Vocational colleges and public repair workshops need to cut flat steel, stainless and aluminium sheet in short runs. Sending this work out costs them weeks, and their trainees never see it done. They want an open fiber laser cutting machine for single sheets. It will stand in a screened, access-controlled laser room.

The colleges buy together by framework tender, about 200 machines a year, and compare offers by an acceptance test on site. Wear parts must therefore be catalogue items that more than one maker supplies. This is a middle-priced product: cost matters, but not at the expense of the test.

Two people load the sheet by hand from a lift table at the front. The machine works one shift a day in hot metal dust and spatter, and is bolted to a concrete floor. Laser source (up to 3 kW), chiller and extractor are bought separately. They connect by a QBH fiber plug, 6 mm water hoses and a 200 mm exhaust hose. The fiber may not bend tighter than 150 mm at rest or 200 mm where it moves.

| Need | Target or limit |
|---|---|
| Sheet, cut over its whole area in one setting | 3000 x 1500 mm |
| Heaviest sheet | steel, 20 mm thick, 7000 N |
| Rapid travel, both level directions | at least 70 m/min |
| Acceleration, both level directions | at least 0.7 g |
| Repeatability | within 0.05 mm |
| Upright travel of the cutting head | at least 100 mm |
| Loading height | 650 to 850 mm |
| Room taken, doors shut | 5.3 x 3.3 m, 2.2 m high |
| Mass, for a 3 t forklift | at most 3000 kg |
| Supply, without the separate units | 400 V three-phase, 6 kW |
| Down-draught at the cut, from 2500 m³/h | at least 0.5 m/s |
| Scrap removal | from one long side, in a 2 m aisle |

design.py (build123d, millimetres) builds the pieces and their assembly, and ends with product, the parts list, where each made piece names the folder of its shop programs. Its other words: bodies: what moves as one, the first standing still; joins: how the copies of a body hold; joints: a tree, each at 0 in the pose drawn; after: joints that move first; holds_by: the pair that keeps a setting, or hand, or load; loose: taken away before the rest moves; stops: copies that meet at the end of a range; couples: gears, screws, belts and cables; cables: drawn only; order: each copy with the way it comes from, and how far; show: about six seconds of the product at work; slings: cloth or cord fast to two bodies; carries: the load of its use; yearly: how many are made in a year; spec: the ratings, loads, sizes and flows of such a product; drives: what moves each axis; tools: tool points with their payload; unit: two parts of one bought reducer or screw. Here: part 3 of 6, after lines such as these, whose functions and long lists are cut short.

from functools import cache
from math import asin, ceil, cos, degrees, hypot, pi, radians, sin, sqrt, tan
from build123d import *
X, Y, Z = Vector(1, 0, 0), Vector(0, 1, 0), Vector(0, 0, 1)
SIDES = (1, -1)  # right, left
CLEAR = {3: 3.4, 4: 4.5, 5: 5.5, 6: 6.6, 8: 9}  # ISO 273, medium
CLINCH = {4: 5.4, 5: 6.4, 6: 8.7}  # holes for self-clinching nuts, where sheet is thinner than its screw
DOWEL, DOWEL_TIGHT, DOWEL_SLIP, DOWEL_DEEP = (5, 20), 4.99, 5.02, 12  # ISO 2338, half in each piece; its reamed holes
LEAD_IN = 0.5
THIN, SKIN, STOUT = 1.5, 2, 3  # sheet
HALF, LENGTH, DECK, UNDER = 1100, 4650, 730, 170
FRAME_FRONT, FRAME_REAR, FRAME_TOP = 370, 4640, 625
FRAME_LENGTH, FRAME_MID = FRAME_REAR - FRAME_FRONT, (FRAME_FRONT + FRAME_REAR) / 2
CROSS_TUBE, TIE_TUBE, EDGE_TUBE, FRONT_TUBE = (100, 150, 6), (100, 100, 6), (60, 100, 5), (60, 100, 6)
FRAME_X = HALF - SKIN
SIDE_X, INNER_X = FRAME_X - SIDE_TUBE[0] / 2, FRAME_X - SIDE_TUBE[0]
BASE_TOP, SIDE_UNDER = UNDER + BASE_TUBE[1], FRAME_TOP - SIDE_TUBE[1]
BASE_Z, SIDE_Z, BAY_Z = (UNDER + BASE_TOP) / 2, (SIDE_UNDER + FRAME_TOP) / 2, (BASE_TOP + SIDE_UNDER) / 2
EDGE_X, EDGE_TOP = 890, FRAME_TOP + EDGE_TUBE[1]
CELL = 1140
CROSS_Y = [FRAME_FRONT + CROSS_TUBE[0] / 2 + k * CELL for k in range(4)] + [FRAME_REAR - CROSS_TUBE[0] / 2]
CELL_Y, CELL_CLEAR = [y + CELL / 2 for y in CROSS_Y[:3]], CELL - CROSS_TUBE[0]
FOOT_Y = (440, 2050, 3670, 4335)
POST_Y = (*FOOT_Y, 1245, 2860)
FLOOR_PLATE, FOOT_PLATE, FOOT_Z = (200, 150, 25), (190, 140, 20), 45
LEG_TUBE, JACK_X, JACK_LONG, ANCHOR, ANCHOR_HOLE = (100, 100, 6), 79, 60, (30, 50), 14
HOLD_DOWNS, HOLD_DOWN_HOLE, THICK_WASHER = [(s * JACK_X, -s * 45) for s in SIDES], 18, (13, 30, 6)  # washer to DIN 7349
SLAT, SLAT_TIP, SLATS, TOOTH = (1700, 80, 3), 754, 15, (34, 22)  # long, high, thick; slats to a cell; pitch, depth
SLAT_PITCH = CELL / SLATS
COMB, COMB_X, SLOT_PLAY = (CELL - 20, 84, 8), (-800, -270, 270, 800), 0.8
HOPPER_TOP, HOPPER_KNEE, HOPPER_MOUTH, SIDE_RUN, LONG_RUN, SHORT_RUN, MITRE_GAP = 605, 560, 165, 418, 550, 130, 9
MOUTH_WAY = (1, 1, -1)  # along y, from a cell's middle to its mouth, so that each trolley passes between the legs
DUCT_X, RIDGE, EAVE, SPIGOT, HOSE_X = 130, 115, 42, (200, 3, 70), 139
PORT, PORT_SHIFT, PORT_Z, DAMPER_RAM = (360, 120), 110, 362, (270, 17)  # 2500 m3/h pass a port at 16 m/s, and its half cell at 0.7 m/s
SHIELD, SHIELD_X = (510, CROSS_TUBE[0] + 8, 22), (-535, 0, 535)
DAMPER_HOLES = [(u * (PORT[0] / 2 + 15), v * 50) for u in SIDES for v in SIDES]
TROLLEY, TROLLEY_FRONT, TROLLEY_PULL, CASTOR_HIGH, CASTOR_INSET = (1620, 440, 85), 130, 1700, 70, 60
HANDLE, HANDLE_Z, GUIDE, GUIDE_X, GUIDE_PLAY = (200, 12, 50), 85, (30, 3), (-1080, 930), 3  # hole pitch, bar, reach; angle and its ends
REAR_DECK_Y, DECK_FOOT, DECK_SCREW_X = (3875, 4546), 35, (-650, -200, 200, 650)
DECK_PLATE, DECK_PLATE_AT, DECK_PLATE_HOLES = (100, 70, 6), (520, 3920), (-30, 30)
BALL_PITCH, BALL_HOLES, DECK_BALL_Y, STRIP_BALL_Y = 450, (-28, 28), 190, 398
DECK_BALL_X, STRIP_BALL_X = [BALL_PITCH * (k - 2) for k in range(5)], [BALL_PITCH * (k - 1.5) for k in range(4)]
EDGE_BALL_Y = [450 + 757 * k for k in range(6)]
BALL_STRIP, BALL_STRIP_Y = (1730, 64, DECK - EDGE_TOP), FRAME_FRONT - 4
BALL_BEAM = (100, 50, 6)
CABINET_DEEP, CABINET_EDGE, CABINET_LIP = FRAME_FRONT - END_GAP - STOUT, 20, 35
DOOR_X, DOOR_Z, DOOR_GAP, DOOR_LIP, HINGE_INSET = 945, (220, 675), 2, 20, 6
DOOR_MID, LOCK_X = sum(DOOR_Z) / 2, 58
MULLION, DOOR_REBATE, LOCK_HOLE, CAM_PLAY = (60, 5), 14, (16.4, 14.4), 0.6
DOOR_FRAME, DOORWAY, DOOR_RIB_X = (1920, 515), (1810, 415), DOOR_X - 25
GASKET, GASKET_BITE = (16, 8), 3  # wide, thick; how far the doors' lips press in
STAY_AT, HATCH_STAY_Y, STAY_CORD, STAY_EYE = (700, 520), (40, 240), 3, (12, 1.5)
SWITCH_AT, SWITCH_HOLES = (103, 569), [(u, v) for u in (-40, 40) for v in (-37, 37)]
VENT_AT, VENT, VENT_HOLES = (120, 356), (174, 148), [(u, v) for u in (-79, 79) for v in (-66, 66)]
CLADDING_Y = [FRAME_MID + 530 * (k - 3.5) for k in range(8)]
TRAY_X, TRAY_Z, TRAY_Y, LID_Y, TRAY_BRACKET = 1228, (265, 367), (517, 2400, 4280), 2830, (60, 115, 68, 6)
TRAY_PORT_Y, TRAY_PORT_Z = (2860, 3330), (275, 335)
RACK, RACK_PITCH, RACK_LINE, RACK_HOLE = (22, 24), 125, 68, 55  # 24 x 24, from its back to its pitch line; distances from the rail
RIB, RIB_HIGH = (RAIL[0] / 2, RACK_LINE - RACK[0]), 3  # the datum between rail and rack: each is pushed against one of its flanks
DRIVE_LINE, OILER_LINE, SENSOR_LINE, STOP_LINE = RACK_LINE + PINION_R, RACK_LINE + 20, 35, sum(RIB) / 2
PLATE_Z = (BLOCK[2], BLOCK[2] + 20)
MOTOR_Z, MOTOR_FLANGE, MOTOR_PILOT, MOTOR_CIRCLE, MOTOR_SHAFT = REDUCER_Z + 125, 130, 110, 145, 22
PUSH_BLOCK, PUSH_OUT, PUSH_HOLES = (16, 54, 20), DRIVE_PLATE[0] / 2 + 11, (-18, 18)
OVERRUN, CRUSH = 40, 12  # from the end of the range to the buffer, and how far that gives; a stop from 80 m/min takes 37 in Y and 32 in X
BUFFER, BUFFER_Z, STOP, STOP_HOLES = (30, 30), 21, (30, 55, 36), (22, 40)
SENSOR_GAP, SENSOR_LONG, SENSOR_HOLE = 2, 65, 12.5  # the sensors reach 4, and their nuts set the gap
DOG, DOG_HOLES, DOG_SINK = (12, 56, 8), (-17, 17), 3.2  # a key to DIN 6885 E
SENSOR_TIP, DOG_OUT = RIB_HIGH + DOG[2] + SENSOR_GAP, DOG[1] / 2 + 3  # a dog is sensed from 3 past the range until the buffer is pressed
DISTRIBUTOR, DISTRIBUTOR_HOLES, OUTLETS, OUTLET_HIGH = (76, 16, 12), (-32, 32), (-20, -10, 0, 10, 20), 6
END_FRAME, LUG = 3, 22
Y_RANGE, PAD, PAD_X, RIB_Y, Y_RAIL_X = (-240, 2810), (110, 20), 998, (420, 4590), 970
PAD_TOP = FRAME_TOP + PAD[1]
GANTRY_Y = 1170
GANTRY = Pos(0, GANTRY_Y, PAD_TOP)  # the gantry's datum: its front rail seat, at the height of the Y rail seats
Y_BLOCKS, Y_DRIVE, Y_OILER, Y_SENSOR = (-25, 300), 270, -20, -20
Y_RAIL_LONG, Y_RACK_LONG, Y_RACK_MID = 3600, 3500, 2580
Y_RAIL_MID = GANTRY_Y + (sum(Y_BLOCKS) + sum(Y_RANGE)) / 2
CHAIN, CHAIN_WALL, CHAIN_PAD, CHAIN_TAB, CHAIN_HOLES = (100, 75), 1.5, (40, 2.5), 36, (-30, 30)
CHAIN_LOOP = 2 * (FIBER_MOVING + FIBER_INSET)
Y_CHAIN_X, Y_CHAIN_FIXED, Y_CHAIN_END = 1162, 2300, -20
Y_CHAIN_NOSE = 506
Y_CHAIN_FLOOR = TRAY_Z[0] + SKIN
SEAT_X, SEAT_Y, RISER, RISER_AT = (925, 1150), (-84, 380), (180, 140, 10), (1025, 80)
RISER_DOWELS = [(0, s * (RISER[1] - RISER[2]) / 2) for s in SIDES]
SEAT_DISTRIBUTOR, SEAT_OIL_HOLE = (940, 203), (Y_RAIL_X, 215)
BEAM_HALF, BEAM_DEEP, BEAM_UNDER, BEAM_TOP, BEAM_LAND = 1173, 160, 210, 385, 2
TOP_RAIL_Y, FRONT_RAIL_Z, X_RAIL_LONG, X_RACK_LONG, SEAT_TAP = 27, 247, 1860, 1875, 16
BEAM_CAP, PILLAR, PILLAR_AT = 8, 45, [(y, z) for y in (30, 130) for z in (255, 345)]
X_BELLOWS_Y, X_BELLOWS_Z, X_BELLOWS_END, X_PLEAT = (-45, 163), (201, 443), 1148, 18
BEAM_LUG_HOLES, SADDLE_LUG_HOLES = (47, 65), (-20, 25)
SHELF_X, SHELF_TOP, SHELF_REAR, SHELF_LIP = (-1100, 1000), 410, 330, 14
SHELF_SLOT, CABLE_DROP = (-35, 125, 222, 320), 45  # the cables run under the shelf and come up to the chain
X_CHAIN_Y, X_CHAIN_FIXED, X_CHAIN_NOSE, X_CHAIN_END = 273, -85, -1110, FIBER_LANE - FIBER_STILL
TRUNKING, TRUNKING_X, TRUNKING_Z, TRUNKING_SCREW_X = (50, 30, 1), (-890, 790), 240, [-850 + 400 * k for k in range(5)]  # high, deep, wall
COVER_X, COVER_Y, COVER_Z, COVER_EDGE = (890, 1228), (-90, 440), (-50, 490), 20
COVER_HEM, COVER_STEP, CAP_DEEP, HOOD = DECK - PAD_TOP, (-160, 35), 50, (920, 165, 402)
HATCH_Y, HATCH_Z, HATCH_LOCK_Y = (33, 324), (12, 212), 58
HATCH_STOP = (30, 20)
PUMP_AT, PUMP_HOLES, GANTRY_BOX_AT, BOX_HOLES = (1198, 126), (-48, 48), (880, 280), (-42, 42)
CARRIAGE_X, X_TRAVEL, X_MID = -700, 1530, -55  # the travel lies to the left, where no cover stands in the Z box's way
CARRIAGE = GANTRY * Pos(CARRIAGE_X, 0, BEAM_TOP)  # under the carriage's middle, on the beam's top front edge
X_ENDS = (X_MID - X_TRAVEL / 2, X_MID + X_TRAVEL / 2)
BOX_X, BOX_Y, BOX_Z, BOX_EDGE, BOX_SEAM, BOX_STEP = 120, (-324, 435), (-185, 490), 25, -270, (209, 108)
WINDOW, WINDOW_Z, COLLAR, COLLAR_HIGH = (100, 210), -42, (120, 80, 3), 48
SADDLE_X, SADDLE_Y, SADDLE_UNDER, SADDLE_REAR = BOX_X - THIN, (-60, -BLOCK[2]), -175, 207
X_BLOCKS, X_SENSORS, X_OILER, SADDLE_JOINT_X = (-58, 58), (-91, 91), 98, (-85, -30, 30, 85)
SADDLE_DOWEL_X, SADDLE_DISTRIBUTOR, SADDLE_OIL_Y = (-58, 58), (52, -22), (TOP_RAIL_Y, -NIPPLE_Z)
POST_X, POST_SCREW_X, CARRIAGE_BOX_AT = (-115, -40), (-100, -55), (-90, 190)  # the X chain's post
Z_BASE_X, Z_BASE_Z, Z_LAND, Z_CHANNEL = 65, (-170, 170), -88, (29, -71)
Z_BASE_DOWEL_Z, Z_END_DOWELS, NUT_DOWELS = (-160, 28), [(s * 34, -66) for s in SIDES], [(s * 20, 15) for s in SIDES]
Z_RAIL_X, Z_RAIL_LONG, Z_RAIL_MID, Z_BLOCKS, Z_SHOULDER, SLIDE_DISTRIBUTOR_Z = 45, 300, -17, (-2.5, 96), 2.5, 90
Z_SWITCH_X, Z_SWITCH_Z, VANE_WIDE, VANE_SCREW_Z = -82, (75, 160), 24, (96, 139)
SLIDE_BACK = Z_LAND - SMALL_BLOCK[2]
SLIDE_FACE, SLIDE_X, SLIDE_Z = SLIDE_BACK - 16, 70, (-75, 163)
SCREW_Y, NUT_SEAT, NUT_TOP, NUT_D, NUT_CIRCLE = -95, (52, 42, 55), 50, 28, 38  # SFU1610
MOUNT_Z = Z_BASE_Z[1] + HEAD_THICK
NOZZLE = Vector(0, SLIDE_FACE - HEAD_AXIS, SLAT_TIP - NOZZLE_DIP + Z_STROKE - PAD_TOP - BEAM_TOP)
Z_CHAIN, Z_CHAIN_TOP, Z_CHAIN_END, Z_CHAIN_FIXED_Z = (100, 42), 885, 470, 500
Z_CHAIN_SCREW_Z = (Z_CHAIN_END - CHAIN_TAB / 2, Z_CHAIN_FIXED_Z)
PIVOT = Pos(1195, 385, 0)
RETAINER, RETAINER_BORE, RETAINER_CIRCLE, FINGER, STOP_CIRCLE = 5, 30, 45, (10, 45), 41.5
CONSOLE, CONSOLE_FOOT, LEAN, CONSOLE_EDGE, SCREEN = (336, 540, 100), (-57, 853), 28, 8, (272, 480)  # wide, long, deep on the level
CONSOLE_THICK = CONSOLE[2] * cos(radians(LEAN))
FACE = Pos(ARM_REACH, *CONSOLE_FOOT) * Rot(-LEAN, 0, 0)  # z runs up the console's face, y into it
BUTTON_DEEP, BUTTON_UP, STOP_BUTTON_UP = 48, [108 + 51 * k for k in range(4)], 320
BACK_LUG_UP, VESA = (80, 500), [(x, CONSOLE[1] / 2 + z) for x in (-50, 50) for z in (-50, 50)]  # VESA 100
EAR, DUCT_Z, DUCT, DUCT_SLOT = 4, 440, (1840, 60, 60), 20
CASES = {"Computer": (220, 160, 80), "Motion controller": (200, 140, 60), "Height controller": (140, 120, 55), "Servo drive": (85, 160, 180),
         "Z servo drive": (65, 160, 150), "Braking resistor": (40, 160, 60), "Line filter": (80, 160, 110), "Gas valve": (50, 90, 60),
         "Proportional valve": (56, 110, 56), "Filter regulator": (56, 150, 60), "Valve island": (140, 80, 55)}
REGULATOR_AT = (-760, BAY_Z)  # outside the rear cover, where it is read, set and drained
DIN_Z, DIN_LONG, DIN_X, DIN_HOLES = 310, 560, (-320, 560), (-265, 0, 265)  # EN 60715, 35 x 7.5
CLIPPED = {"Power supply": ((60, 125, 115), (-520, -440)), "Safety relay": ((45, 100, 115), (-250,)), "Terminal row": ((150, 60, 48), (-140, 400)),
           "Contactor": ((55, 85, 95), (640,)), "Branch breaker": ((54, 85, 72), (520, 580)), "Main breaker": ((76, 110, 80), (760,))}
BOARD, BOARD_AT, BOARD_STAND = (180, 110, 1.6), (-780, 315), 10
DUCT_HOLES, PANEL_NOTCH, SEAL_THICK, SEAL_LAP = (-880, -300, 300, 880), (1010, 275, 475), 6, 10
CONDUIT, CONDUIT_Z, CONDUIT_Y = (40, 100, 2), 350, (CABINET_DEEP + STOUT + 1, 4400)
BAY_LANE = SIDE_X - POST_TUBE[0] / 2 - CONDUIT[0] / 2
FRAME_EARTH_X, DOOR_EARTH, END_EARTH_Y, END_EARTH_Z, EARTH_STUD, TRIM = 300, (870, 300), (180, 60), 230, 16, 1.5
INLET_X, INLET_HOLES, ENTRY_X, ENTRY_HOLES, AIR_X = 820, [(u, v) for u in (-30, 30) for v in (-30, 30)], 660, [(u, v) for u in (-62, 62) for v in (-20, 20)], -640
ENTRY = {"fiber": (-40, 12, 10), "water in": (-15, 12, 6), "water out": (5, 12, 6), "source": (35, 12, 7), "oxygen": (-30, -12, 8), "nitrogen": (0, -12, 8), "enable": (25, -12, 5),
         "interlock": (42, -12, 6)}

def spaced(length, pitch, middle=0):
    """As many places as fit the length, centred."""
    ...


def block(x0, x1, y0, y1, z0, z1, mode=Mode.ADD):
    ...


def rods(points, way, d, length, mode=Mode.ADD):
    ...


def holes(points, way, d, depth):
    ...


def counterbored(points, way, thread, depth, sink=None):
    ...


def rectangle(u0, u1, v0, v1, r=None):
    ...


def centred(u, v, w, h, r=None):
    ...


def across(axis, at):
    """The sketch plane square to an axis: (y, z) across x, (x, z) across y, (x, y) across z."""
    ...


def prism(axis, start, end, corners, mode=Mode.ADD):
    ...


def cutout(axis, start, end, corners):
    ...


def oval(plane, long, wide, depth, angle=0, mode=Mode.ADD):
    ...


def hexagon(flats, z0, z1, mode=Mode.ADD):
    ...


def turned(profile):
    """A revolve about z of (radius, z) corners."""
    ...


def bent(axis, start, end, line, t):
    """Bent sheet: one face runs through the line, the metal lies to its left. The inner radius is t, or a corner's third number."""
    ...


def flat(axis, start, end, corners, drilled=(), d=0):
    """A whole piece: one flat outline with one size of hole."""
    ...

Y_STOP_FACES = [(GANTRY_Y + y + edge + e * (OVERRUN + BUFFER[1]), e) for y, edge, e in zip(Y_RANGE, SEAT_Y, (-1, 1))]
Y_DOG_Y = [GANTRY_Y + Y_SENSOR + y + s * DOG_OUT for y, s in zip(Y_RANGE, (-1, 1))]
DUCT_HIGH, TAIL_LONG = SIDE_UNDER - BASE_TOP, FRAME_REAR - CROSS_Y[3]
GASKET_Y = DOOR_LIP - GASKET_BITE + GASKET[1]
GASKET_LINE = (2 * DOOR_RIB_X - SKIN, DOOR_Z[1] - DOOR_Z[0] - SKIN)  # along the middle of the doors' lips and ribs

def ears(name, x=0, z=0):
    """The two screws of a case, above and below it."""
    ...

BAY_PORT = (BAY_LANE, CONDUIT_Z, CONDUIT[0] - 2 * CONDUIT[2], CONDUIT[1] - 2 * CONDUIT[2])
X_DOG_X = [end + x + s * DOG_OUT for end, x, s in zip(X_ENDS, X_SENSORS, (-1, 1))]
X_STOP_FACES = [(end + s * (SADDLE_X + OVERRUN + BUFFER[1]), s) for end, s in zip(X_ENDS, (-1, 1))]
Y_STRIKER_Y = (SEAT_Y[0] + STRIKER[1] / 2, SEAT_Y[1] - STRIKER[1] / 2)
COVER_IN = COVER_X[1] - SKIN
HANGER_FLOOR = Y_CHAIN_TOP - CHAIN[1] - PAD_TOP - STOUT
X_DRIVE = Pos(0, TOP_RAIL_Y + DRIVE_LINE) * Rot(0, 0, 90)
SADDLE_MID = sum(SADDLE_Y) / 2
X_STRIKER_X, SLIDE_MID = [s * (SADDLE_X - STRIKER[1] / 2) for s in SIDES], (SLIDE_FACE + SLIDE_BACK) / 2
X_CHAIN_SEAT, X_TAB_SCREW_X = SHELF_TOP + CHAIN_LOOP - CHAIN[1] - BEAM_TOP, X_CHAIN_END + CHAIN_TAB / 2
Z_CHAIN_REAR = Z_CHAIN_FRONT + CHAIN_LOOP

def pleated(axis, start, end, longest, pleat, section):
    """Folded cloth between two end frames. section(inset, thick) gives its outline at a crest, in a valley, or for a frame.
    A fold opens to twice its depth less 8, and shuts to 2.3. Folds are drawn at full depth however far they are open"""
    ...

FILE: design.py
def make_x_bellows(side):
    """Its short rear leg keeps fingers and sparks from the rack."""
    (front, rear), (low, top), hem = X_BELLOWS_Y, X_BELLOWS_Z, BEAM_TOP + RIB_HIGH
    beam_end, saddle_end = side * X_BELLOWS_END, CARRIAGE_X + side * SADDLE_X

    def section(inset, thick):
        a, b = inset, inset + thick
        return [(rear - a, hem), (rear - a, top - a), (front + a, top - a), (front + a, low), (front + b, low), (front + b, top - b), (rear - b, top - b), (rear - b, hem)]

    with BuildPart() as bellows:
        for x, out, z, spots in ((beam_end, side, BEAM_TOP + RIB_HIGH, BEAM_LUG_HOLES), (saddle_end, -side, BEAM_TOP + PLATE_Z[1], SADDLE_LUG_HOLES)):
            block(x, x - out * END_FRAME, spots[0] - 10, spots[1] + 10, min(z, top - 2), max(z + END_FRAME, top - 1))
            block(x, x + out * LUG, spots[0] - 10, spots[1] + 10, z, z + END_FRAME)
            holes([(x + out * LUG / 2, y, z) for y in spots], Z, CLEAR[5], END_FRAME)
        pleated("x", beam_end, saddle_end, max(abs(beam_end - x) for x in X_ENDS) - SADDLE_X + OVERRUN + CRUSH, X_PLEAT, section)
    return bellows.part


def make_chain(size, fixed, moving, moving_tab=False):
    """It turns about the x axis at the origin; its fixed run lies below, its moving run above, and both end toward +y in a bracket."""
    (wide, high), r, wall, (long, pad) = size, CHAIN_LOOP / 2, CHAIN_WALL, CHAIN_PAD

    def band(inset):
        a, b = r - inset, r - high + inset
        with BuildSketch(mode=Mode.PRIVATE) as sketch:
            with BuildLine():
                Polyline((0, -a), (fixed, -a), (fixed, -b), (0, -b))
                ThreePointArc((0, -b), (-b, 0), (0, b))
                Polyline((0, b), (moving, b), (moving, a), (0, a))
                ThreePointArc((0, a), (-a, 0), (0, -a))
            make_face()
        return across("x", inset - wide / 2) * sketch.sketch

    with BuildPart() as chain:
        extrude(band(0), wide, dir=X)
        extrude(band(wall), wide - 2 * wall, dir=X, mode=Mode.SUBTRACT)
        block(-wide / 2, wide / 2, fixed - long, fixed, -r, pad - r)
        holes([(h, fixed - long / 2, -r) for h in CHAIN_HOLES], Z, CLEAR[5], pad)
        if moving_tab:
            block(-wide / 2, wide / 2, moving, moving + CHAIN_TAB, r - high, r - high + pad)
            holes([(h, moving + CHAIN_TAB / 2, r - high) for h in CHAIN_HOLES], Z, CLEAR[5], pad)
        else:
            block(-wide / 2, wide / 2, moving - long, moving, r - high, r - high + pad)
            holes([(h, moving - long / 2, r - high) for h in CHAIN_HOLES], Z, CLEAR[5], pad)
    return chain.part


Y_LOOP_AT, X_LOOP_AT, Z_LOOP_AT = Y_CHAIN_NOSE + CHAIN_LOOP / 2, X_CHAIN_NOSE + CHAIN_LOOP / 2, Z_CHAIN_TOP - CHAIN_LOOP / 2
CHAINS = {"Y chain": (CHAIN, Y_CHAIN_FIXED - Y_LOOP_AT, GANTRY_Y + Y_CHAIN_END - Y_LOOP_AT),
          "X chain": (CHAIN, X_CHAIN_FIXED - X_LOOP_AT, CARRIAGE_X + X_CHAIN_END - X_LOOP_AT, True),
          "Z chain": (Z_CHAIN, Z_LOOP_AT - Z_CHAIN_FIXED_Z + CHAIN_PAD[0] / 2, Z_LOOP_AT - Z_CHAIN_END, True)}


def make_ball_unit():
    with BuildPart() as unit:
        prism("z", 0, 2, [(-47, 0, 7), (0, -29, 20), (47, 0, 7), (0, 29, 20)])
        turned([(0, 2), (21, 2), (21, 10), (17, 19), (12, 21), (0, 21)])
        with Locations((0, 0, 17.3)):
            Sphere(12.7)
        holes([(h, 0, 0) for h in BALL_HOLES], Z, CLEAR[5], 2)
    return unit.part


def make_castor():
    """From its plate, with an M8 stem."""
    with BuildPart() as castor:
        rods([(0, 0, 0)], Z, 8, 14)
        rods([(0, 0, 0)], -Z, 42, 10)
        prism("y", -14, 14, [(-18, -10), (18, -10), (27, -50, 5), (9, -52, 5)])
        rods([(18, -10, 25 - CASTOR_HIGH)], Y, 50, 20)
    return castor.part


def make_bow_handle():
    """On z = 0, with a tapped hole in each foot."""
    pitch, bar, reach = HANDLE
    with BuildPart() as handle:
        with BuildLine(Plane.XZ) as bow:
            FilletPolyline((-pitch / 2, 0), (-pitch / 2, reach), (pitch / 2, reach), (pitch / 2, 0), radius=2 * bar)
        with BuildSketch(Plane((-pitch / 2, 0, 0))):
            Circle(bar / 2)
        sweep(path=bow.line)
        holes([(s * pitch / 2, 0, 0) for s in SIDES], Z, 6, 14)
    return handle.part


def make_damper():
    """A flap in its frame on z = 0, drawn open into the duct, with its air cylinder at one end."""
    (wide, high), (ram_end, ram_z) = PORT, DAMPER_RAM
    with BuildPart() as damper:
        prism("z", 0, 4, centred(0, 0, wide + 50, high + 20, 8))
        prism("z", 4, 30, centred(0, 0, wide + 12, high + 12, 3))
        rods([(wide / 2, 0, ram_z + 2)], X, 28, ram_end + 30 - wide / 2)
        cutout("z", 0, 30, centred(0, 0, wide, high, 2))
        block(3 - wide / 2, wide / 2 - 3, high / 2 - 3, high / 2 - 1, 10 - high, 10)  # flap
        rods([(-wide / 2 - 3, high / 2 - 4, 10)], X, 6, wide + 6)
        holes([(u, v, 0) for u, v in DAMPER_HOLES], Z, CLEAR[5], 4)
    return damper.part


def make_oiler():
    """A felt pinion on its hollow stub axle, which screws into the plate from below."""
    with BuildPart() as oiler:
        turned([(0, 3), (22, 3), (22, 24), (7, 24), (7, PLATE_Z[0]), (4, PLATE_Z[0]), (4, PLATE_Z[1] - 2), (0, PLATE_Z[1] - 2)])
    return oiler.part


def make_oil_pump():
    with BuildPart() as pump:
        prism("z", 0, EAR, centred(0, 0, 40, 112, 5))
        prism("z", EAR, 85, centred(0, 0, 40, 76, 10))
        block(-20, 20, -36, 36, 85, 125)
        holes([(0, h, 0) for h in PUMP_HOLES], Z, CLEAR[5], EAR)
    return pump.part


def make_distributor():
    """On z = 0, with its inlet at -x. A metering piston under each outlet gives it the same shot of oil; outlets not needed are plugged."""
    with BuildPart() as distributor:
        prism("z", 0, DISTRIBUTOR[2], centred(0, 0, *DISTRIBUTOR[:2], 1))
        rods([(x, 0, DISTRIBUTOR[2]) for x in OUTLETS], Z, 8, OUTLET_HIGH)
        holes([(h, 0, 0) for h in DISTRIBUTOR_HOLES], Z, CLEAR[4], DISTRIBUTOR[2])
    return distributor.part


def make_trunking():
    """On z = 0; the cables are laid in between its lips."""
    (high, deep, wall), (start, end) = TRUNKING, TRUNKING_X
    with BuildPart() as trunking:
        bent("x", start, end, [(-8, deep), (-high / 2, deep), (-high / 2, 0), (high / 2, 0), (high / 2, deep), (8, deep)], wall)
        holes([(x, 0, 0) for x in TRUNKING_SCREW_X], Z, CLEAR[4], wall)
    return trunking.part


def make_buffer():
    with BuildPart() as buffer:
        turned([(0, -10), (4, -10), (4, 0), (BUFFER[0] / 2, 0), (BUFFER[0] / 2, BUFFER[1], 3), (0, BUFFER[1])])
    return buffer.part


def make_limit_dog():
    wide, long, high = DOG
    with BuildPart() as dog:
        oval(Plane.XY, long, wide, high, 90)
        counterbored([(0, h, high) for h in DOG_HOLES], -Z, 4, high, DOG_SINK)
    return dog.part


def make_dowel():
    r, long = DOWEL[0] / 2, DOWEL[1]
    with BuildPart() as dowel:
        turned([(0, 0), (r - LEAD_IN, 0), (r, LEAD_IN), (r, long - LEAD_IN), (r - LEAD_IN, long), (0, long)])
    return dowel.part


def make_pillar(thread, flats, high, stud, deep):
    """A hexagon spacer with a stud below and a tapped hole above."""
    with BuildPart() as pillar:
        hexagon(flats, 0, high)
        rods([(0, 0, 0)], -Z, thread, stud)
        holes([(0, 0, high)], -Z, thread, deep)
    return pillar.part


def make_sensor_box():
    with BuildPart() as box:
        prism("z", 0, EAR, centred(0, 0, 98, 30, 5))
        block(-34, 34, -15, 15, EAR, 22)
        rods([(x, 0, 22) for x in spaced(64, 16)], Z, 10, 10)
        holes([(h, 0, 0) for h in BOX_HOLES], Z, CLEAR[4], EAR)
    return box.part


def make_hinge_pin():
    """A weld-on pin hinge about z: this half goes on the frame, above z = 0, with its seat toward -y."""
    with BuildPart() as half:
        block(-14, 14, -4, 5, DOOR_GAP, DOOR_GAP + 24)
        rods([(0, 0, DOOR_GAP)], -Z, 5, 18)
        rods([(0, 0, DOOR_GAP)], -Z, 7.5, DOOR_GAP)
    return half.part


def make_hinge_eye():
    with BuildPart() as half:
        block(-5, 5, -4, 4.5, -24, 0)
        holes([(0, 0, 0)], -Z, 5.1, 17)
    return half.part


def make_lock():
    """From the door's inner face, with z into the cabinet."""
    with BuildPart() as lock:
        turned([(4.05, -7), (8, -7), (8, 0), (11, 0), (11, 14), (4.05, 14)])
        for s in SIDES:
            block(-8, 8, s * 7, s * 9, -7, 0, Mode.SUBTRACT)
    return lock.part


DOOR_GRIP = DOOR_LIP + MULLION[1] - STOUT + CAM_PLAY


def make_lock_cam(grip):
    """Its tongue points along x and catches at z = grip; its ramps draw the door on the gasket."""
    back, ramp = DOOR_GRIP + 4, grip + GASKET_BITE
    with BuildPart() as cam:
        turned([(0, -7), (4, -7), (4, 14), (8, 14), (8, back), (0, back)])
        block(0, 24, -7.5, 7.5, DOOR_GRIP, back)
        prism("x", 24, 42, [(-1.5, grip), (1.5, grip), (7.5, ramp), (7.5, back), (-7.5, back), (-7.5, ramp)])
    return cam.part


def make_lock_bezel():
    with BuildPart() as bezel:
        oval(Plane((0, 0, -SKIN - 5)), 44, 20, 5, 90)
        holes([(0, 0, -SKIN)], -Z, 16, 5)
    return bezel.part


def make_door_magnet():
    return flat("y", STOUT, DOOR_LIP, centred(0, 0, 16, 45, 2))


def make_door_gasket():
    """Drawn at its free thickness, with the doors' lips in it."""
    (w, h), (wide, thick) = GASKET_LINE, GASKET
    with BuildPart() as gasket:
        prism("y", -thick, 0, centred(0, 0, w + wide, h + wide))
        cutout("y", -thick, 0, centred(0, 0, w - wide, h - wide))
    return gasket.part


def make_stay(a, b, taut, r):
    """A cord that hangs slack between the eyelets on two studs; it is taut when its door stands square."""
    eye, thick = STAY_EYE
    ends = [(stud * Pos(0, 0, 2 + thick / 2)).position for stud in (a, b)]
    span = hypot(ends[0].X - ends[1].X, ends[0].Y - ends[1].Y)
    low = round((ends[0].Z + ends[1].Z + span - (4 - pi) * r - taut) / 2)
    with BuildPart() as stay:
        with BuildLine() as rope:
            FilletPolyline(ends[0] - Z * eye, (ends[0].X, ends[0].Y, low), (ends[1].X, ends[1].Y, low), ends[1] - Z * eye, radius=r)
        with BuildSketch(Plane(ends[0] - Z * eye)):
            Circle(STAY_CORD / 2)
        sweep(path=rope.line)
        for stud, end in zip((a, b), ends):
            foot, way = (stud * Pos(0, 0, 2)).position, Plane(stud).z_dir
            oval(Plane(foot - Z * 2, x_dir=Z, z_dir=way), eye + 4, eye, thick)
            rods([end - Z * (eye / 2 + 1)], -Z, STAY_CORD + 2, eye)  # ferrule
            holes([foot], way, CLEAR[6], thick)
    return stay.part


def make_door_stay():
    """For a door with its stud at x = 0."""
    a, b = (Pos(-STAY_AT[0], 0) * stud for stud in STAY_STUDS[:2])
    opened = Vector(DOOR_X - HINGE_INSET - STAY_AT[0], HINGE_Y - (DOOR_X - HINGE_INSET - STAY_AT[0]), STAY_AT[1])
    return make_stay(a, b, (opened - b.position).length, 50)


def make_hatch_stay():
    a, b = (GANTRY.inverse() * stud for stud in STAY_STUDS[4:])
    hinge = HATCH_Y[1] - HINGE_INSET
    return make_stay(a, b, hypot(hinge - HATCH_STAY_Y[1], hinge - HATCH_STAY_Y[0]), 50)


def make_cable_seal(x0, x1, z0, z1):
    """Stuck over an opening of the mounting panel, with a hole for each cable that passes."""
    with BuildPart() as seal:
        prism("y", -SEAL_THICK, 0, rectangle(x0, x1, z0, z1))
        for line in CABLES:
            for (_, a, _), (_, b, _) in zip(line["through"], line["through"][1:]):
                if min(a[1], b[1]) < PANEL_Y < max(a[1], b[1]) and x0 < a[0] < x1 and z0 < a[2] < z1:
                    holes([(a[0], 0, a[2])], -Y, line["d"] + 0.2, SEAL_THICK)
    return seal.part


def make_notch_seal():
    return make_cable_seal(PANEL_NOTCH[0] - SEAL_LAP, HALF - STOUT, PANEL_NOTCH[1] - SEAL_LAP, PANEL_NOTCH[2] + SEAL_LAP)


def make_port_seal():
    x, z, w, h = BAY_PORT
    return make_cable_seal(x - w / 2 - SEAL_LAP, x + w / 2 + SEAL_LAP, z - h / 2 - SEAL_LAP, z + h / 2 + SEAL_LAP)


def make_main_switch():
    with BuildPart() as switch:
        prism("z", 0, 5, centred(0, 0, 98, 90, 8))
        turned([(0, 5), (37, 5), (35, 18), (0, 18)])
        block(-30, 30, -30, 30, -70, 0)
        holes([(u, v, 0) for u, v in SWITCH_HOLES], Z, CLEAR[4], 5)
    return switch.part


def make_main_switch_knob():
    with BuildPart() as knob:
        turned([(0, 18), (29, 18), (27, 26), (0, 26)])
        prism("z", 20, 42, [(-44, -4, 3), (26, -8, 5), (26, 8, 5), (-44, 4, 3)])
    return knob.part


def make_grille(fan=False):
    with BuildPart() as grille:
        prism("z", 0, 5, centred(0, 0, *VENT, 4))
        block(-60, 60, -60, 60, -45 if fan else -12, 0)
        holes([(0, 0, 0)], -Z, 114, 45)
        for v in spaced(126, 21):
            block(-70, 70, v - 4, v + 4, 0, 5, Mode.SUBTRACT)
            prism("x", -72, 72, [(v + 4, 5), (v + 12, 5), (v + 1, 11), (v - 1, 10)])  # louvre
        if fan:
            block(-58, 58, -3, 3, -45, -41)
            rods([(0, 0, -45)], Z, 48, 32)
        holes([(u, v, 0) for u, v in VENT_HOLES], Z, CLEAR[4], 5)
    return grille.part

def make_case(name):
    """A unit on z = 0 with two fixing ears, a terminal ledge and cooling slots."""
    w, h, deep = CASES[name]
    with BuildPart() as case:
        prism("z", 0, EAR, centred(0, 0, w - 6, h + 32, 4))
        prism("z", 0, deep, centred(0, 0, w, h, 3))
        block(-w / 2 + 8, w / 2 - 8, -h / 2 + 8, -h / 2 + 30, deep, deep + 10)
        for v in spaced(h / 3, 10, h / 5):
            block(-w / 2 + 8, w / 2 - 8, v - 2, v + 2, deep - 3, deep, Mode.SUBTRACT)
        holes([(u, v, 0) for u, v in ears(name)], Z, CLEAR[4], EAR)
    return case.part


VALVE_FOOT, AIR_INLET = 7, 16


def make_valve(name):
    """A ported body with its coil or bowl, on a tapped foot."""
    w, h, deep = CASES[name]
    with BuildPart() as valve:
        prism("z", 0, VALVE_FOOT, centred(0, 0, w - 20, h + 32, 4))
        block(-w / 2, w / 2, -h / 2, 0, 0, deep)
        rods([(0, 0, deep / 2)], Y, min(w, deep) - 8, h / 2)
        holes([(u, v, 0) for u, v in ears(name)], Z, 4, VALVE_FOOT)
    return valve.part


def make_air_inlet():
    """A bulkhead union for hose of 8, from the cover's outer face."""
    with BuildPart() as union:
        hexagon(17, 0, 6)
        rods([(0, 0, -AIR_INLET)], Z, 14, 2 * AIR_INLET)
        holes([(0, 0, -AIR_INLET)], Z, 8, 2 * AIR_INLET)
    return union.part


def make_din_rail():
    right = [(13.5, 0), (13.5, 6.5), (17.5, 6.5), (17.5, 7.5), (12.5, 7.5), (12.5, 1)]
    with BuildPart() as rail:
        prism("x", -DIN_LONG / 2, DIN_LONG / 2, right + [(-u, v) for u, v in right[::-1]])
        holes([(h, 0, 0) for h in DIN_HOLES], Z, CLEAR[4], 1)
    return rail.part


def make_clipped(name):
    """A unit whose foot clips over the DIN rail's lips."""
    w, h, deep = CLIPPED[name][0]
    right = [(17.5, 7.5), (17.5, 6.5), (17, 6.5), (18.5, 3), (h / 2, 3), (h / 2, 0.7 * deep), (h / 4, 0.7 * deep), (h / 4, deep)]
    with BuildPart() as unit:
        prism("x", -w / 2, w / 2, right + [(-u, v) for u, v in right[::-1]])
        holes([(u, s * 0.38 * h, 0.7 * deep) for u in spaced(w - 4, 16) for s in SIDES], -Z, 6, 5)
    return unit.part


def make_wiring_duct():
    long, wide, deep = DUCT
    with BuildPart() as duct:
        prism("x", -long / 2, long / 2, [(-wide / 2, deep), (-wide / 2, 0), (wide / 2, 0), (wide / 2, deep), (wide / 2 - 2, deep), (wide / 2 - 2, 2), (2 - wide / 2, 2), (2 - wide / 2, deep)])
        with Locations(*[(x, 0, deep / 2 + 8) for x in spaced(long - DUCT_SLOT, DUCT_SLOT)]):
            Box(14, wide, deep, mode=Mode.SUBTRACT)
        holes([(h, 0, 0) for h in DUCT_HOLES], Z, CLEAR[4], 2)
    return duct.part


def make_mains_inlet():
    """IEC 60309, 32 A, five poles."""
    with BuildPart() as inlet:
        prism("z", 0, EAR, centred(0, 0, 76, 76, 6))
        rods([(0, 0, -35)], Z, 54, 35)
        rods([(0, 0, EAR)], Z, 66, 48)
        holes([(0, 0, 52)], -Z, 59, 44)
        rods([(15 * cos(k * 2 * pi / 5), 15 * sin(k * 2 * pi / 5), 8) for k in range(5)], Z, 6, 36)
        holes([(u, v, 0) for u, v in INLET_HOLES], Z, CLEAR[4], EAR)
    return inlet.part


def make_entry_frame():
    """Split, as the fiber can't be unplugged from its source; a grommet grips each line."""
    with BuildPart() as frame:
        prism("z", 0, EAR, centred(0, 0, 140, 56, 5))
        block(-54, 54, -26, 26, EAR, 17)
        for u, v, d in ENTRY.values():
            holes([(-u, v, 0)], Z, d + 0.4, 17)
        holes([(u, v, 0) for u, v in ENTRY_HOLES], Z, CLEAR[4], EAR)
    return frame.part


def make_grommet():
    """From under its flange."""
    r = RETAINER_BORE / 2
    with BuildPart() as grommet:
        turned([(r - 3, -RETAINER - 2), (r - 1, -RETAINER - 2), (r + 0.7, -RETAINER), (r, -RETAINER), (r, 0), (r + 2, 0), (r + 2, 2), (r - 3, 2, 1.5)])
    return grommet.part


def make_edge_trim(w, h, r, t):
    """Lines an opening of w x h in sheet that lies from z = 0 to t."""
    with BuildPart() as trim:
        prism("z", 0, t, centred(0, 0, w, h, r))
        for z in (-TRIM, t):
            prism("z", z, z + TRIM, centred(0, 0, w + 4 * TRIM, h + 4 * TRIM, r + 2 * TRIM))
        cutout("z", -TRIM, t + TRIM, centred(0, 0, w - 2 * TRIM, h - 2 * TRIM, r - TRIM))
    return trim.part


def make_earth_stud():
    """Its nut clamps the wire's ring lug on the bare flange."""
    with BuildPart() as stud:
        turned([(0, 0), (6, 0), (6, 2), (3, 2), (3, EARTH_STUD), (0, EARTH_STUD)])
    return stud.part


def make_monitor():
    """From the console's face: the glass stands in the window, the VESA 100 holes face the back."""
    middle, back = CONSOLE[1] / 2 + 3, CONSOLE_THICK - SKIN
    with BuildPart() as monitor:
        prism("y", 0.5, SKIN, centred(0, middle, SCREEN[0] - 2, SCREEN[1] - 2, 2))
        prism("y", SKIN, 22, centred(0, middle, SCREEN[0] + 12, SCREEN[1] + 14, 3))
        block(-90, 90, 22, back, 190, 390)
        holes([(x, back, z) for x, z in VESA], -Y, 4, 10)
    return monitor.part


def make_button(head, high):
    with BuildPart() as button:
        turned([(0, -42), (9, -42), (9, -16), (11, -16), (11, 0), (13, 0), (13, high - 8), (head / 2, high - 7), (head / 2, high, 2), (0, high)])
    return button.part


def make_keyboard():
    with BuildPart() as keyboard:
        prism("x", -142, 142, [(-54, 0), (54, 0), (54, 16, 3), (-54, 9, 3)])
        for row, y in enumerate(spaced(95, 19)):
            with Locations(*[(x, y, 11 + 1.2 * row) for x in spaced(266, 19)]):
                Box(16, 16, 6)
    return keyboard.part


def make_mouse():
    with BuildPart() as mouse:
        prism("z", 0, 34, centred(0, 0, 62, 104, 30))
        fillet(mouse.faces().sort_by(Axis.Z)[-1].edges(), 24)
    return mouse.part


SOCKET_HEAD = {3: (5.5, 2.5), 4: (7, 3), 5: (8.5, 4), 6: (10, 5), 8: (13, 6)}  # across, key
BUTTON_HEAD = {4: (7.6, 2.2, 2.5), 5: (9.5, 2.75, 3), 6: (10.5, 3.3, 4), 8: (14, 4.4, 5)}  # across, high, key
HEX_HEAD = {12: (18, 7.5), 16: (24, 10)}  # flats, high
NUT = {5: (8, 4.7), 6: (10, 5.2), 8: (13, 6.8), 12: (18, 6), 14: (17, 5), 16: (24, 8)}  # flats, high; thin from M12
NYLON_COLLAR, CLINCH_BODY, WASHER = {5: (7.5, 1.5), 8: (12.2, 2.4)}, {4: (7.9, 2), 5: (8.7, 2), 6: (11, 4)}, (8.4, 16, 1.6)


@cache
def make_screw(standard, d, length):
    with BuildPart() as screw:
        if standard == "ISO4026":
            rods([(0, 0, 0)], -Z, d, length)
            hexagon(d / 2, -d / 2, 0, Mode.SUBTRACT)
            return screw.part
        shank = [(0, -length), (0.4 * d, -length), (d / 2, 0.1 * d - length), (d / 2, 0)]
        if standard == "ISO4762":
            head, key = SOCKET_HEAD[d]
            turned([*shank, (head / 2, 0), (head / 2, 0.9 * d), (head / 2 - 0.1 * d, d), (0, d)])
            hexagon(key, 0.45 * d, d, Mode.SUBTRACT)
        elif standard == "ISO7380":
            head, high, key = BUTTON_HEAD[d]
            turned([*shank, (head / 2, 0), (head / 2, 0.15 * high), (0.42 * head, 0.55 * high), (0.26 * head, high), (0, high)])
            hexagon(key, 0.35 * high, high, Mode.SUBTRACT)
        else:
            turned([*shank, (0, 0)])
            hexagon(HEX_HEAD[d][0], 0, HEX_HEAD[d][1])
    return screw.part


def make_nut(d, nylon=False):
    flats, high = NUT[d]
    with BuildPart() as nut:
        hexagon(flats, 0, high)
        if nylon:
            rods([(0, 0, high)], Z, *NYLON_COLLAR[d])
        holes([(0, 0, 0)], Z, d, 2 * high)
    return nut.part


@cache
def make_clinch_nut(d):
    with BuildPart() as nut:
        rods([(0, 0, 0)], Z, *CLINCH_BODY[d])
        rods([(0, 0, 0)], -Z, CLINCH[d], 0.9)
        holes([(0, 0, -0.9)], Z, d, 6)
    return nut.part


def make_limit_sensor():
    with BuildPart() as sensor:
        rods([(0, 0, 0)], Z, 12, SENSOR_LONG)
    return sensor.part


def make_z_buffer():
    with BuildPart() as buffer:
        rods([(0, 0, 0)], -Z, 10, 3)
    return buffer.part


# ================================================================ Where every copy stands

def at(*points, on=Location(), turn=Rot()):
    return [on * Pos(*p) * turn for p in points]


def facing(points, way, on=Location(), x=None):
    """Places whose z axis points along way."""
    return [on * Location(Plane(p, x_dir=x, z_dir=way)) for p in points]


def each(frames, points, way=Z):
    return [place for frame in frames for place in facing(points, way, frame)]


def on_wall(spots, y):
    """On a wall that faces the front, with x to the right and y up."""
    return facing([(x, y, z) for x, z in spots], -Y, x=X)


ABOUT = Rot(0, 0, 180)
BY_SIDE = {1: Rot(), -1: ABOUT}
PANEL_Y, REAR_IN = CABINET_DEEP, LENGTH - SKIN
FEET = [(s * SIDE_X, y) for s in SIDES for y in FOOT_Y]
CELLS = [(s, y) for y in CELL_Y for s in SIDES]
SLAT_Y = [y for cell in CELL_Y for y in spaced(CELL, SLAT_PITCH, cell)]
MOUTH_Y, CELL_WAY = [y + way * (LONG_RUN - SHORT_RUN) / 2 for y, way in zip(CELL_Y, MOUTH_WAY)], [way for way in MOUTH_WAY for _ in SIDES]
TROLLEYS = at(*[(TROLLEY[0] / 2 - HALF - SKIN, y, CASTOR_HIGH) for y in MOUTH_Y])
HANDLES = [facing([(-TROLLEY[0] / 2, 0, HANDLE_Z)], -X, trolley, Y)[0] for trolley in TROLLEYS]
HOPPER_SIDES = {hand: [Pos(s * INNER_X, y, HOPPER_KNEE) * BY_SIDE[-s] for (s, y), way in zip(CELLS, CELL_WAY) if s * way == hand] for hand in SIDES}
SHORT_ENDS, LONG_ENDS = ([Pos(0, y + e * way * CELL_CLEAR / 2, HOPPER_KNEE) * Rot(0, 0, -90 * e * way) for y, way in zip(CELL_Y, MOUTH_WAY)] for e in SIDES)
DAMPERS = [Location(Plane((s * DUCT_X, y + way * PORT_SHIFT, PORT_Z), x_dir=Y * s, z_dir=X * s)) for (s, y), way in zip(CELLS, CELL_WAY)]
BALLS = [*at(*[(x, DECK_BALL_Y, DECK) for x in DECK_BALL_X]), *at(*[(x, STRIP_BALL_Y, EDGE_TOP + BALL_STRIP[2]) for x in STRIP_BALL_X]),
         *at(*[(-EDGE_X, y, EDGE_TOP) for y in EDGE_BALL_Y], turn=Rot(0, 0, 90))]
DECK_PLATES = at(*[(s * DECK_PLATE_AT[0], DECK_PLATE_AT[1], EDGE_TOP) for s in SIDES])
BRACKET_Y = CLADDING_Y[:7]
Y_RAILS, Y_RACKS = at(*[(s * Y_RAIL_X, Y_RAIL_MID, PAD_TOP) for s in SIDES]), [Pos(s * (Y_RAIL_X + RACK_HOLE), Y_RACK_MID, PAD_TOP) * BY_SIDE[s] for s in SIDES]
X_RAILS = [GANTRY * Pos(X_MID, TOP_RAIL_Y, BEAM_TOP) * Rot(0, 0, 90), *facing([(X_MID, 0, FRONT_RAIL_Z)], -Y, GANTRY, Z)]
X_RACK = GANTRY * Pos(X_MID, TOP_RAIL_Y + RACK_HOLE, BEAM_TOP) * Rot(0, 0, 90)
Z_RAILS = facing([(s * Z_RAIL_X, Z_LAND, Z_RAIL_MID) for s in SIDES], -Y, CARRIAGE, X)
Y_STOPS = [Pos(s * (Y_RAIL_X + STOP_LINE), y, PAD_TOP + RIB_HIGH) * BY_SIDE[e] for s in SIDES for y, e in Y_STOP_FACES]
X_STOPS = [GANTRY * Pos(x, TOP_RAIL_Y + STOP_LINE, BEAM_TOP + RIB_HIGH) * Rot(0, 0, -90 * s) for x, s in X_STOP_FACES]
STRIKERS = [*at(*[(s * (Y_RAIL_X + STOP_LINE), y, PLATE_Z[0]) for s in SIDES for y in Y_STRIKER_Y], on=GANTRY),
            *at(*[(x, TOP_RAIL_Y + STOP_LINE, PLATE_Z[0]) for x in X_STRIKER_X], on=CARRIAGE, turn=Rot(0, 0, 90))]
DOGS = [*at(*[(s * (Y_RAIL_X + SENSOR_LINE), y, PAD_TOP + RIB_HIGH) for s in SIDES for y in Y_DOG_Y]),
        *at(*[(x, TOP_RAIL_Y + SENSOR_LINE, BEAM_TOP + RIB_HIGH) for x in X_DOG_X], on=GANTRY, turn=Rot(0, 0, 90))]
DISTRIBUTORS = [*at(*[(s * SEAT_DISTRIBUTOR[0], SEAT_DISTRIBUTOR[1], PLATE_Z[1]) for s in SIDES], on=GANTRY, turn=Rot(0, 0, -90)),  # right, left, saddle, Z slide
                CARRIAGE * Pos(*SADDLE_DISTRIBUTOR, PLATE_Z[1]), *facing([(SLIDE_X, SLIDE_MID, SLIDE_DISTRIBUTOR_Z)], X, CARRIAGE, -Z)]
RISERS = at(*[(s * RISER_AT[0], RISER_AT[1], (PLATE_Z[1] + BEAM_UNDER) / 2) for s in SIDES], on=GANTRY)
DOWEL_SEATS = [  # on the joint face, pointing out of the piece that holds the dowel tight: risers, saddle front, Z base, nut seat
    *(place for riser in RISERS for s in SIDES for place in facing([(u, v, s * (BEAM_UNDER - PLATE_Z[1]) / 2) for u, v in RISER_DOWELS], Z * s, riser)),
    *at(*[(x, SADDLE_MID, PLATE_Z[0]) for x in SADDLE_DOWEL_X], on=CARRIAGE), *facing([(0, SADDLE_Y[0], z) for z in Z_BASE_DOWEL_Z], -Y, CARRIAGE),
    *(place for z, way in zip(Z_BASE_Z, (-Z, Z)) for place in facing([(x, y, z) for x, y in Z_END_DOWELS], way, CARRIAGE)),
    *facing([(x, SLIDE_BACK, z) for x, z in NUT_DOWELS], -Y, CARRIAGE)]
DRIVES = [*(GANTRY * Pos(s * (Y_RAIL_X + DRIVE_LINE), Y_DRIVE) * BY_SIDE[s] for s in SIDES), CARRIAGE * X_DRIVE]  # right, left, X; +x points away from the rack
MOTORS = [Pos(drive.position) * Pos(0, 0, MOTOR_Z) for drive in DRIVES]
SENSORS = [*at(*[(s * (Y_RAIL_X + SENSOR_LINE), Y_SENSOR, SENSOR_TIP) for s in SIDES], on=GANTRY), *at(*[(x, TOP_RAIL_Y + SENSOR_LINE, SENSOR_TIP) for x in X_SENSORS], on=CARRIAGE),
           *facing([(Z_SWITCH_X, SLIDE_BACK + SENSOR_GAP, z) for z in Z_SWITCH_Z], Y, CARRIAGE)]
Z_AXIS, HEAD = CARRIAGE * Pos(0, SCREW_Y), CARRIAGE * Pos(NOZZLE)
SWITCH, VENTS = facing([(HALF, *SWITCH_AT)], X, x=Y)[0], [facing([(s * HALF, *VENT_AT)], X * s, x=Y * s)[0] for s in SIDES]
HINGE_Y, HATCH_HINGE = STOUT + 4, GANTRY * Pos(COVER_IN - 4, HATCH_Y[1] - HINGE_INSET)
HINGES = [*(Pos(s * (DOOR_X - HINGE_INSET), HINGE_Y, z) * Rot(0, flip, 0) for s in SIDES for z, flip in zip(DOOR_Z, (180, 0))),
          *(HATCH_HINGE * Pos(0, 0, z) * Rot(0, 0, 90) * Rot(0, flip, 0) for z, flip in zip(HATCH_Z, (180, 0)))]
DOOR_LOCK, HATCH_LOCK = facing([(LOCK_X, STOUT, DOOR_MID)], Y, x=-X)[0], facing([(COVER_IN, HATCH_LOCK_Y, sum(HATCH_Z) / 2)], -X, GANTRY, -Y)[0]
PUMP = GANTRY * Pos(*PUMP_AT, PLATE_Z[1] + STOUT)
BOXES = [*facing([(GANTRY_BOX_AT[0], BEAM_DEEP, GANTRY_BOX_AT[1])], Y, GANTRY, X), *facing([(CARRIAGE_BOX_AT[0], SADDLE_REAR, CARRIAGE_BOX_AT[1])], -Y, CARRIAGE, Z)]
INLET, ENTRY_FRAME = facing([(x, LENGTH, BAY_Z) for x in (INLET_X, ENTRY_X)], Y, x=-X)
SCREEN_AT = PIVOT * FACE
BUTTONS = facing([(CONSOLE[0] / 2, BUTTON_DEEP, up) for up in (*BUTTON_UP, STOP_BUTTON_UP)], X, SCREEN_AT)
CHAIN_ENDS = [  # the holes under the chains' end brackets, and the sheet that each lies on
    *((place, SKIN) for place in at(*[(Y_CHAIN_X + h, Y_CHAIN_FIXED - CHAIN_PAD[0] / 2, Y_CHAIN_FLOOR) for h in CHAIN_HOLES])),
    *((place, STOUT) for place in at(*[(Y_CHAIN_X + h, Y_CHAIN_END - CHAIN_PAD[0] / 2, HANGER_FLOOR + STOUT) for h in CHAIN_HOLES], on=GANTRY)),
    *((place, SKIN) for place in at(*[(X_CHAIN_FIXED - CHAIN_PAD[0] / 2, X_CHAIN_Y + h, SHELF_TOP) for h in CHAIN_HOLES], on=GANTRY)),
    *((place, STOUT) for place in at(*[(X_TAB_SCREW_X, X_CHAIN_Y + h, X_CHAIN_SEAT) for h in CHAIN_HOLES], on=CARRIAGE)),
    *((place, COLLAR[2]) for place in facing([(h, Z_CHAIN_REAR, Z_CHAIN_SCREW_Z[1]) for h in CHAIN_HOLES], -Y, CARRIAGE))]
BOARD_PLACE = on_wall([BOARD_AT], PANEL_Y - BOARD_STAND)[0]
AIR_UNION = facing([(AIR_X, LENGTH, BAY_Z)], Y)[0]
EARTHS = [  # frame, rear cover; the cabinet's own, and one beside each door; the doors
    *facing([(FRAME_EARTH_X, FRAME_FRONT, BASE_Z), (INLET_X - 80, REAR_IN, DOOR_EARTH[1])], -Y),
    *facing([(HALF - STOUT, y, END_EARTH_Z) for y in END_EARTH_Y], -X), *facing([(STOUT - HALF, END_EARTH_Y[1], END_EARTH_Z)], X),
    *facing([(s * DOOR_EARTH[0], STOUT, DOOR_EARTH[1]) for s in SIDES], Y)]
JACKS = [(x + s * JACK_X, y) for x, y in FEET for s in SIDES]
FOOT_HOLES = [(x + u, y + v) for x, y in FEET for u, v in HOLD_DOWNS]
STAY_STUDS = [  # each door and the ball beam; the hatch's stop and the hatch
    *(stud for s in SIDES for stud in (*facing([(s * STAY_AT[0], STOUT, STAY_AT[1])], Y), *facing([(s * STAY_AT[0], DECK_BALL_Y - BALL_BEAM[0] / 2, DECK - STOUT - BALL_BEAM[1] / 2)], -Y))),
    *facing([(x, y, HATCH_Z[1] - HATCH_STOP[1]) for x, y in zip((COVER_IN - SKIN, COVER_IN), HATCH_STAY_Y)], -X, GANTRY)]
REGULATOR = facing([(REGULATOR_AT[0], LENGTH, REGULATOR_AT[1])], Y, x=-X)[0]
TRIMS = {"Tray trim": (TRAY_PORT_Y[1] - TRAY_PORT_Y[0], TRAY_PORT_Z[1] - TRAY_PORT_Z[0], 10, 2 * SKIN),
         "Shelf trim": (SHELF_SLOT[1] - SHELF_SLOT[0], SHELF_SLOT[3] - SHELF_SLOT[2], 10, SKIN)}

# Made pieces: material, finish, places
STEEL, SHEET, ALLOY = "mild steel S235", "steel DC01", "aluminium 6061-T6"
WHITE, BLACK, GREY, SILVER, ZINC = "white paint", "black paint", "light grey paint", "aluminium", "zinc steel"
MADE = {
    "Right side tube": (STEEL, BLACK, at((SIDE_X, FRAME_MID, SIDE_Z))),
    "Left side tube": (STEEL, BLACK, at((-SIDE_X, FRAME_MID, SIDE_Z), turn=ABOUT)),
    "Right base tube": (STEEL, BLACK, at((SIDE_X, FRAME_MID, BASE_Z))),
    "Left base tube": (STEEL, BLACK, at((-SIDE_X, FRAME_MID, BASE_Z), turn=ABOUT)),
    "Post": (STEEL, BLACK, [Pos(s * SIDE_X, y, BAY_Z) * BY_SIDE[-s] for s in SIDES for y in POST_Y]),
    "Conduit": (STEEL, BLACK, at((BAY_LANE, sum(CONDUIT_Y) / 2, CONDUIT_Z))),
    "Leg": (STEEL, BLACK, [Pos(x, y, (UNDER + FOOT_Z + FOOT_PLATE[2]) / 2) * BY_SIDE[1 if x > 0 else -1] for x, y in FEET]),
    "Foot plate": (STEEL, BLACK, at(*[(x, y, FOOT_Z) for x, y in FEET])),
    "Floor plate": (STEEL, BLACK, at(*[(x, y, 0) for x, y in FEET])),
    "Front cross tube": (STEEL, BLACK, at((0, CROSS_Y[0], SIDE_Z))),
    "Cross tube": (STEEL, BLACK, at(*[(0, y, SIDE_Z) for y in CROSS_Y[1:3]])),
    "Deck cross tube": (STEEL, BLACK, at((0, CROSS_Y[3], SIDE_Z))),
    "Rear cross tube": (STEEL, BLACK, at((0, CROSS_Y[4], SIDE_Z))),
    "Tie tube": (STEEL, BLACK, at(*[(0, y, BASE_Z) for y in CROSS_Y[1:4]])),
    "End tie tube": (STEEL, BLACK, [Pos(0, CROSS_Y[0], BASE_Z), Pos(0, CROSS_Y[4], BASE_Z) * ABOUT]),
    "Right edge tube": (STEEL, BLACK, at((EDGE_X, FRAME_MID, (FRAME_TOP + EDGE_TOP) / 2))),
    "Left edge tube": (STEEL, BLACK, at((-EDGE_X, FRAME_MID, (FRAME_TOP + EDGE_TOP) / 2))),
    "Front edge tube": (STEEL, BLACK, at((0, FRAME_FRONT + EDGE_TUBE[0] / 2, (FRAME_TOP + EDGE_TOP) / 2))),
    "Ball strip": (STEEL, GREY, at((0, BALL_STRIP_Y, EDGE_TOP))),
    "Rail pad": (STEEL, BLACK, at((PAD_X, 0, PAD_TOP))),
    "Rail pad mirrored": (STEEL, BLACK, at((-PAD_X, 0, PAD_TOP))),
    "Rear rail pad": (STEEL, BLACK, at((PAD_X, 0, PAD_TOP))),
    "Rear rail pad mirrored": (STEEL, BLACK, at((-PAD_X, 0, PAD_TOP))),
    "Slat": (STEEL, "blackened steel", [Pos(0, y, SLAT_TIP - SLAT[1]) * BY_SIDE[SIDES[k % 2]] for k, y in enumerate(SLAT_Y)]),
    "Comb": (STEEL, BLACK, at(*[(x, y, FRAME_TOP) for y in CELL_Y for x in COMB_X])),
    "Burn shield": (STEEL, BLACK, at(*[(x, y, FRAME_TOP) for y in CROSS_Y[1:3] for x in SHIELD_X])),
    "Hopper side": (STEEL, BLACK, HOPPER_SIDES[1]),
    "Hopper side mirrored": (STEEL, BLACK, HOPPER_SIDES[-1]),
    "Hopper end": (STEEL, BLACK, SHORT_ENDS),
    "Hopper end mirrored": (STEEL, BLACK, SHORT_ENDS),
    "Long hopper end": (STEEL, BLACK, LONG_ENDS),
    "Long hopper end mirrored": (STEEL, BLACK, LONG_ENDS),
    "Duct": (STEEL, BLACK, [Pos(0, y, BASE_TOP) * BY_SIDE[way] for y, way in zip(CELL_Y, MOUTH_WAY)]),
    "Duct tail": (STEEL, BLACK, at((0, FRAME_REAR - TAIL_LONG / 2, BASE_TOP))),
    "Duct ridge": (STEEL, BLACK, at(*[(0, y, SIDE_UNDER) for y in CELL_Y])),
    "Duct lid": (STEEL, BLACK, at((0, (CROSS_Y[3] + CROSS_Y[4]) / 2, SIDE_UNDER))),
    "Duct cap": (STEEL, BLACK, at((0, CROSS_Y[0] - STOUT, BAY_Z))),
    "Spigot plate": (STEEL, BLACK, at((0, FRAME_REAR, BAY_Z))),
    "Spigot": (STEEL, BLACK, at((0, FRAME_REAR + STOUT, BAY_Z))),
    "Scrap trolley": (SHEET, BLACK, TROLLEYS),
    "Trolley guide": (STEEL, BLACK, [Pos(sum(GUIDE_X) / 2, y + s * (TROLLEY[1] / 2 + GUIDE_PLAY + GUIDE[1]), UNDER) * BY_SIDE[s] * Rot(180, 0, 0) for y in MOUTH_Y for s in SIDES]),
    "Rear deck": (STEEL, BLACK, at((0, REAR_DECK_Y[0], FRAME_TOP))),
    "Deck plate": (STEEL, ZINC, DECK_PLATES),
    "Cabinet": (SHEET, WHITE, [Location()]),
    "Ball beam": (STEEL, WHITE, at((0, DECK_BALL_Y, DECK - STOUT - BALL_BEAM[1] / 2))),
    "Right cabinet end": (SHEET, WHITE, at((HALF - STOUT, 0, 0))),
    "Left cabinet end": (SHEET, WHITE, at((-HALF, 0, 0))),
    "Mullion": (STEEL, WHITE, at((0, DOOR_LIP, 0))),
    "Door frame": (SHEET, WHITE, on_wall([(0, DOOR_MID)], GASKET_Y + SKIN)),
    "Door rib": (SHEET, WHITE, at((DOOR_RIB_X, 0, DOOR_MID), (SKIN - DOOR_RIB_X, 0, DOOR_MID))),
    "Right door": (SHEET, WHITE, at((0, 0, DOOR_MID))),
    "Left door": (SHEET, WHITE, at((0, 0, DOOR_MID))),
    "Mounting panel": ("galvanised steel DX51D", ZINC, at((0, PANEL_Y, 0))),
    "Front right cladding": (SHEET, WHITE, at((FRAME_X, 0, 0))),
    "Rear right cladding": (SHEET, WHITE, at((FRAME_X, 0, 0))),
    "Front left cladding": (SHEET, WHITE, at((-FRAME_X, 0, 0))),
    "Rear left cladding": (SHEET, WHITE, at((-FRAME_X, 0, 0))),
    "Front tray": (SHEET, WHITE, at((HALF, 0, TRAY_Z[0]))),
    "Rear tray": (SHEET, WHITE, at((HALF, 0, TRAY_Z[0]))),
    "Tray end": (SHEET, WHITE, at((HALF, TRAY_Y[2], TRAY_Z[0]))),
    "Tray lid": (SHEET, WHITE, at((HALF, 0, TRAY_Z[0]))),
    "Tray bracket": (STEEL, WHITE, at(*[(HALF, y, TRAY_Z[0]) for y in BRACKET_Y])),
    "Rear cover": (SHEET, WHITE, at((0, LENGTH, 0))),
    "Rear cover end": (SHEET, WHITE, at((FRAME_X, LENGTH, 0), (-HALF, LENGTH, 0))),
    "Interface board": ("FR4", "green plastic", [BOARD_PLACE]),
    "Beam": ("aluminium 6063-T6", BLACK, [GANTRY]),
    "Beam cap": (ALLOY, BLACK, at((BEAM_HALF, 0, 0), (-BEAM_HALF - BEAM_CAP, 0, 0), on=GANTRY)),
    "Riser": ("aluminium 6063-T6", GREY, RISERS),
    "Right seat": (ALLOY, GREY, [GANTRY]),
    "Left seat": (ALLOY, GREY, [GANTRY]),
    "Drive plate": (ALLOY, SILVER, [drive * Pos(0, 0, PLATE_Z[1]) for drive in DRIVES]),
    "Push block": (STEEL, ZINC, [drive * Pos(PUSH_OUT, 0, PLATE_Z[1]) for drive in DRIVES]),
    "End stop": (STEEL, ZINC, Y_STOPS + X_STOPS),
    "Striker": (STEEL, ZINC, STRIKERS),
    "Chain shelf": (SHEET, WHITE, [GANTRY]),
    "Chain hanger": (SHEET, WHITE, [GANTRY]),
    "Right cover": (SHEET, WHITE, [GANTRY]),
    "Right cover face": (SHEET, WHITE, at((COVER_IN, 0, 0), on=GANTRY)),
    "Right cover wall": (SHEET, WHITE, at((COVER_X[0], 0, 0), on=GANTRY)),
    "Hatch": (SHEET, WHITE, at((COVER_IN, 0, 0), on=GANTRY)),
    "Hatch stop": (SHEET, WHITE, at((COVER_IN, HATCH_Y[0], HATCH_Z[1] - HATCH_STOP[1]), on=GANTRY)),
    "Left cover": (SHEET, WHITE, [GANTRY]),
    "Left cover face": (SHEET, WHITE, at((-COVER_X[1], 0, 0), on=GANTRY)),
    "Motor hood": (SHEET, WHITE, [GANTRY]),
    "Motor hood wall": (SHEET, WHITE, at((-HOOD[0] - SKIN, 0, 0), on=GANTRY)),
    "Saddle top": (ALLOY, SILVER, [CARRIAGE]),
    "Saddle front": (ALLOY, SILVER, [CARRIAGE]),
    "Z base": (ALLOY, SILVER, [CARRIAGE]),
    "Z foot": (ALLOY, SILVER, at((0, 0, Z_BASE_Z[0]), on=Z_AXIS)),
    "Z bearing plate": (ALLOY, SILVER, at((0, 0, Z_BASE_Z[1]), on=Z_AXIS)),
    "Z motor mount": (ALLOY, SILVER, at((0, 0, MOUNT_Z), on=Z_AXIS)),
    "Nut seat": (ALLOY, SILVER, at((0, 0, NUT_TOP), on=Z_AXIS)),
    "Z slide": (ALLOY, SILVER, [CARRIAGE]),
    "Limit vane": (SHEET, ZINC, [CARRIAGE]),
    "Chain fork": (STEEL, ZINC, at((0, SLIDE_FACE, 0), on=CARRIAGE)),
    "Chain post": (STEEL, ZINC, [CARRIAGE]),
    "Right box side": (SHEET, WHITE, at((SADDLE_X, 0, 0), on=CARRIAGE)),
    "Left box side": (SHEET, WHITE, at((-BOX_X, 0, 0), on=CARRIAGE)),
    "Box roof": (SHEET, WHITE, at((0, 0, BOX_Z[1]), on=CARRIAGE)),
    "Box back": (SHEET, WHITE, at((0, BOX_Y[1], 0), on=CARRIAGE)),
    "Box front": (SHEET, WHITE, [CARRIAGE]),
    "Window": ("acrylic", "#16301a plastic", at((0, BOX_Y[0] + THIN, WINDOW_Z), on=CARRIAGE)),
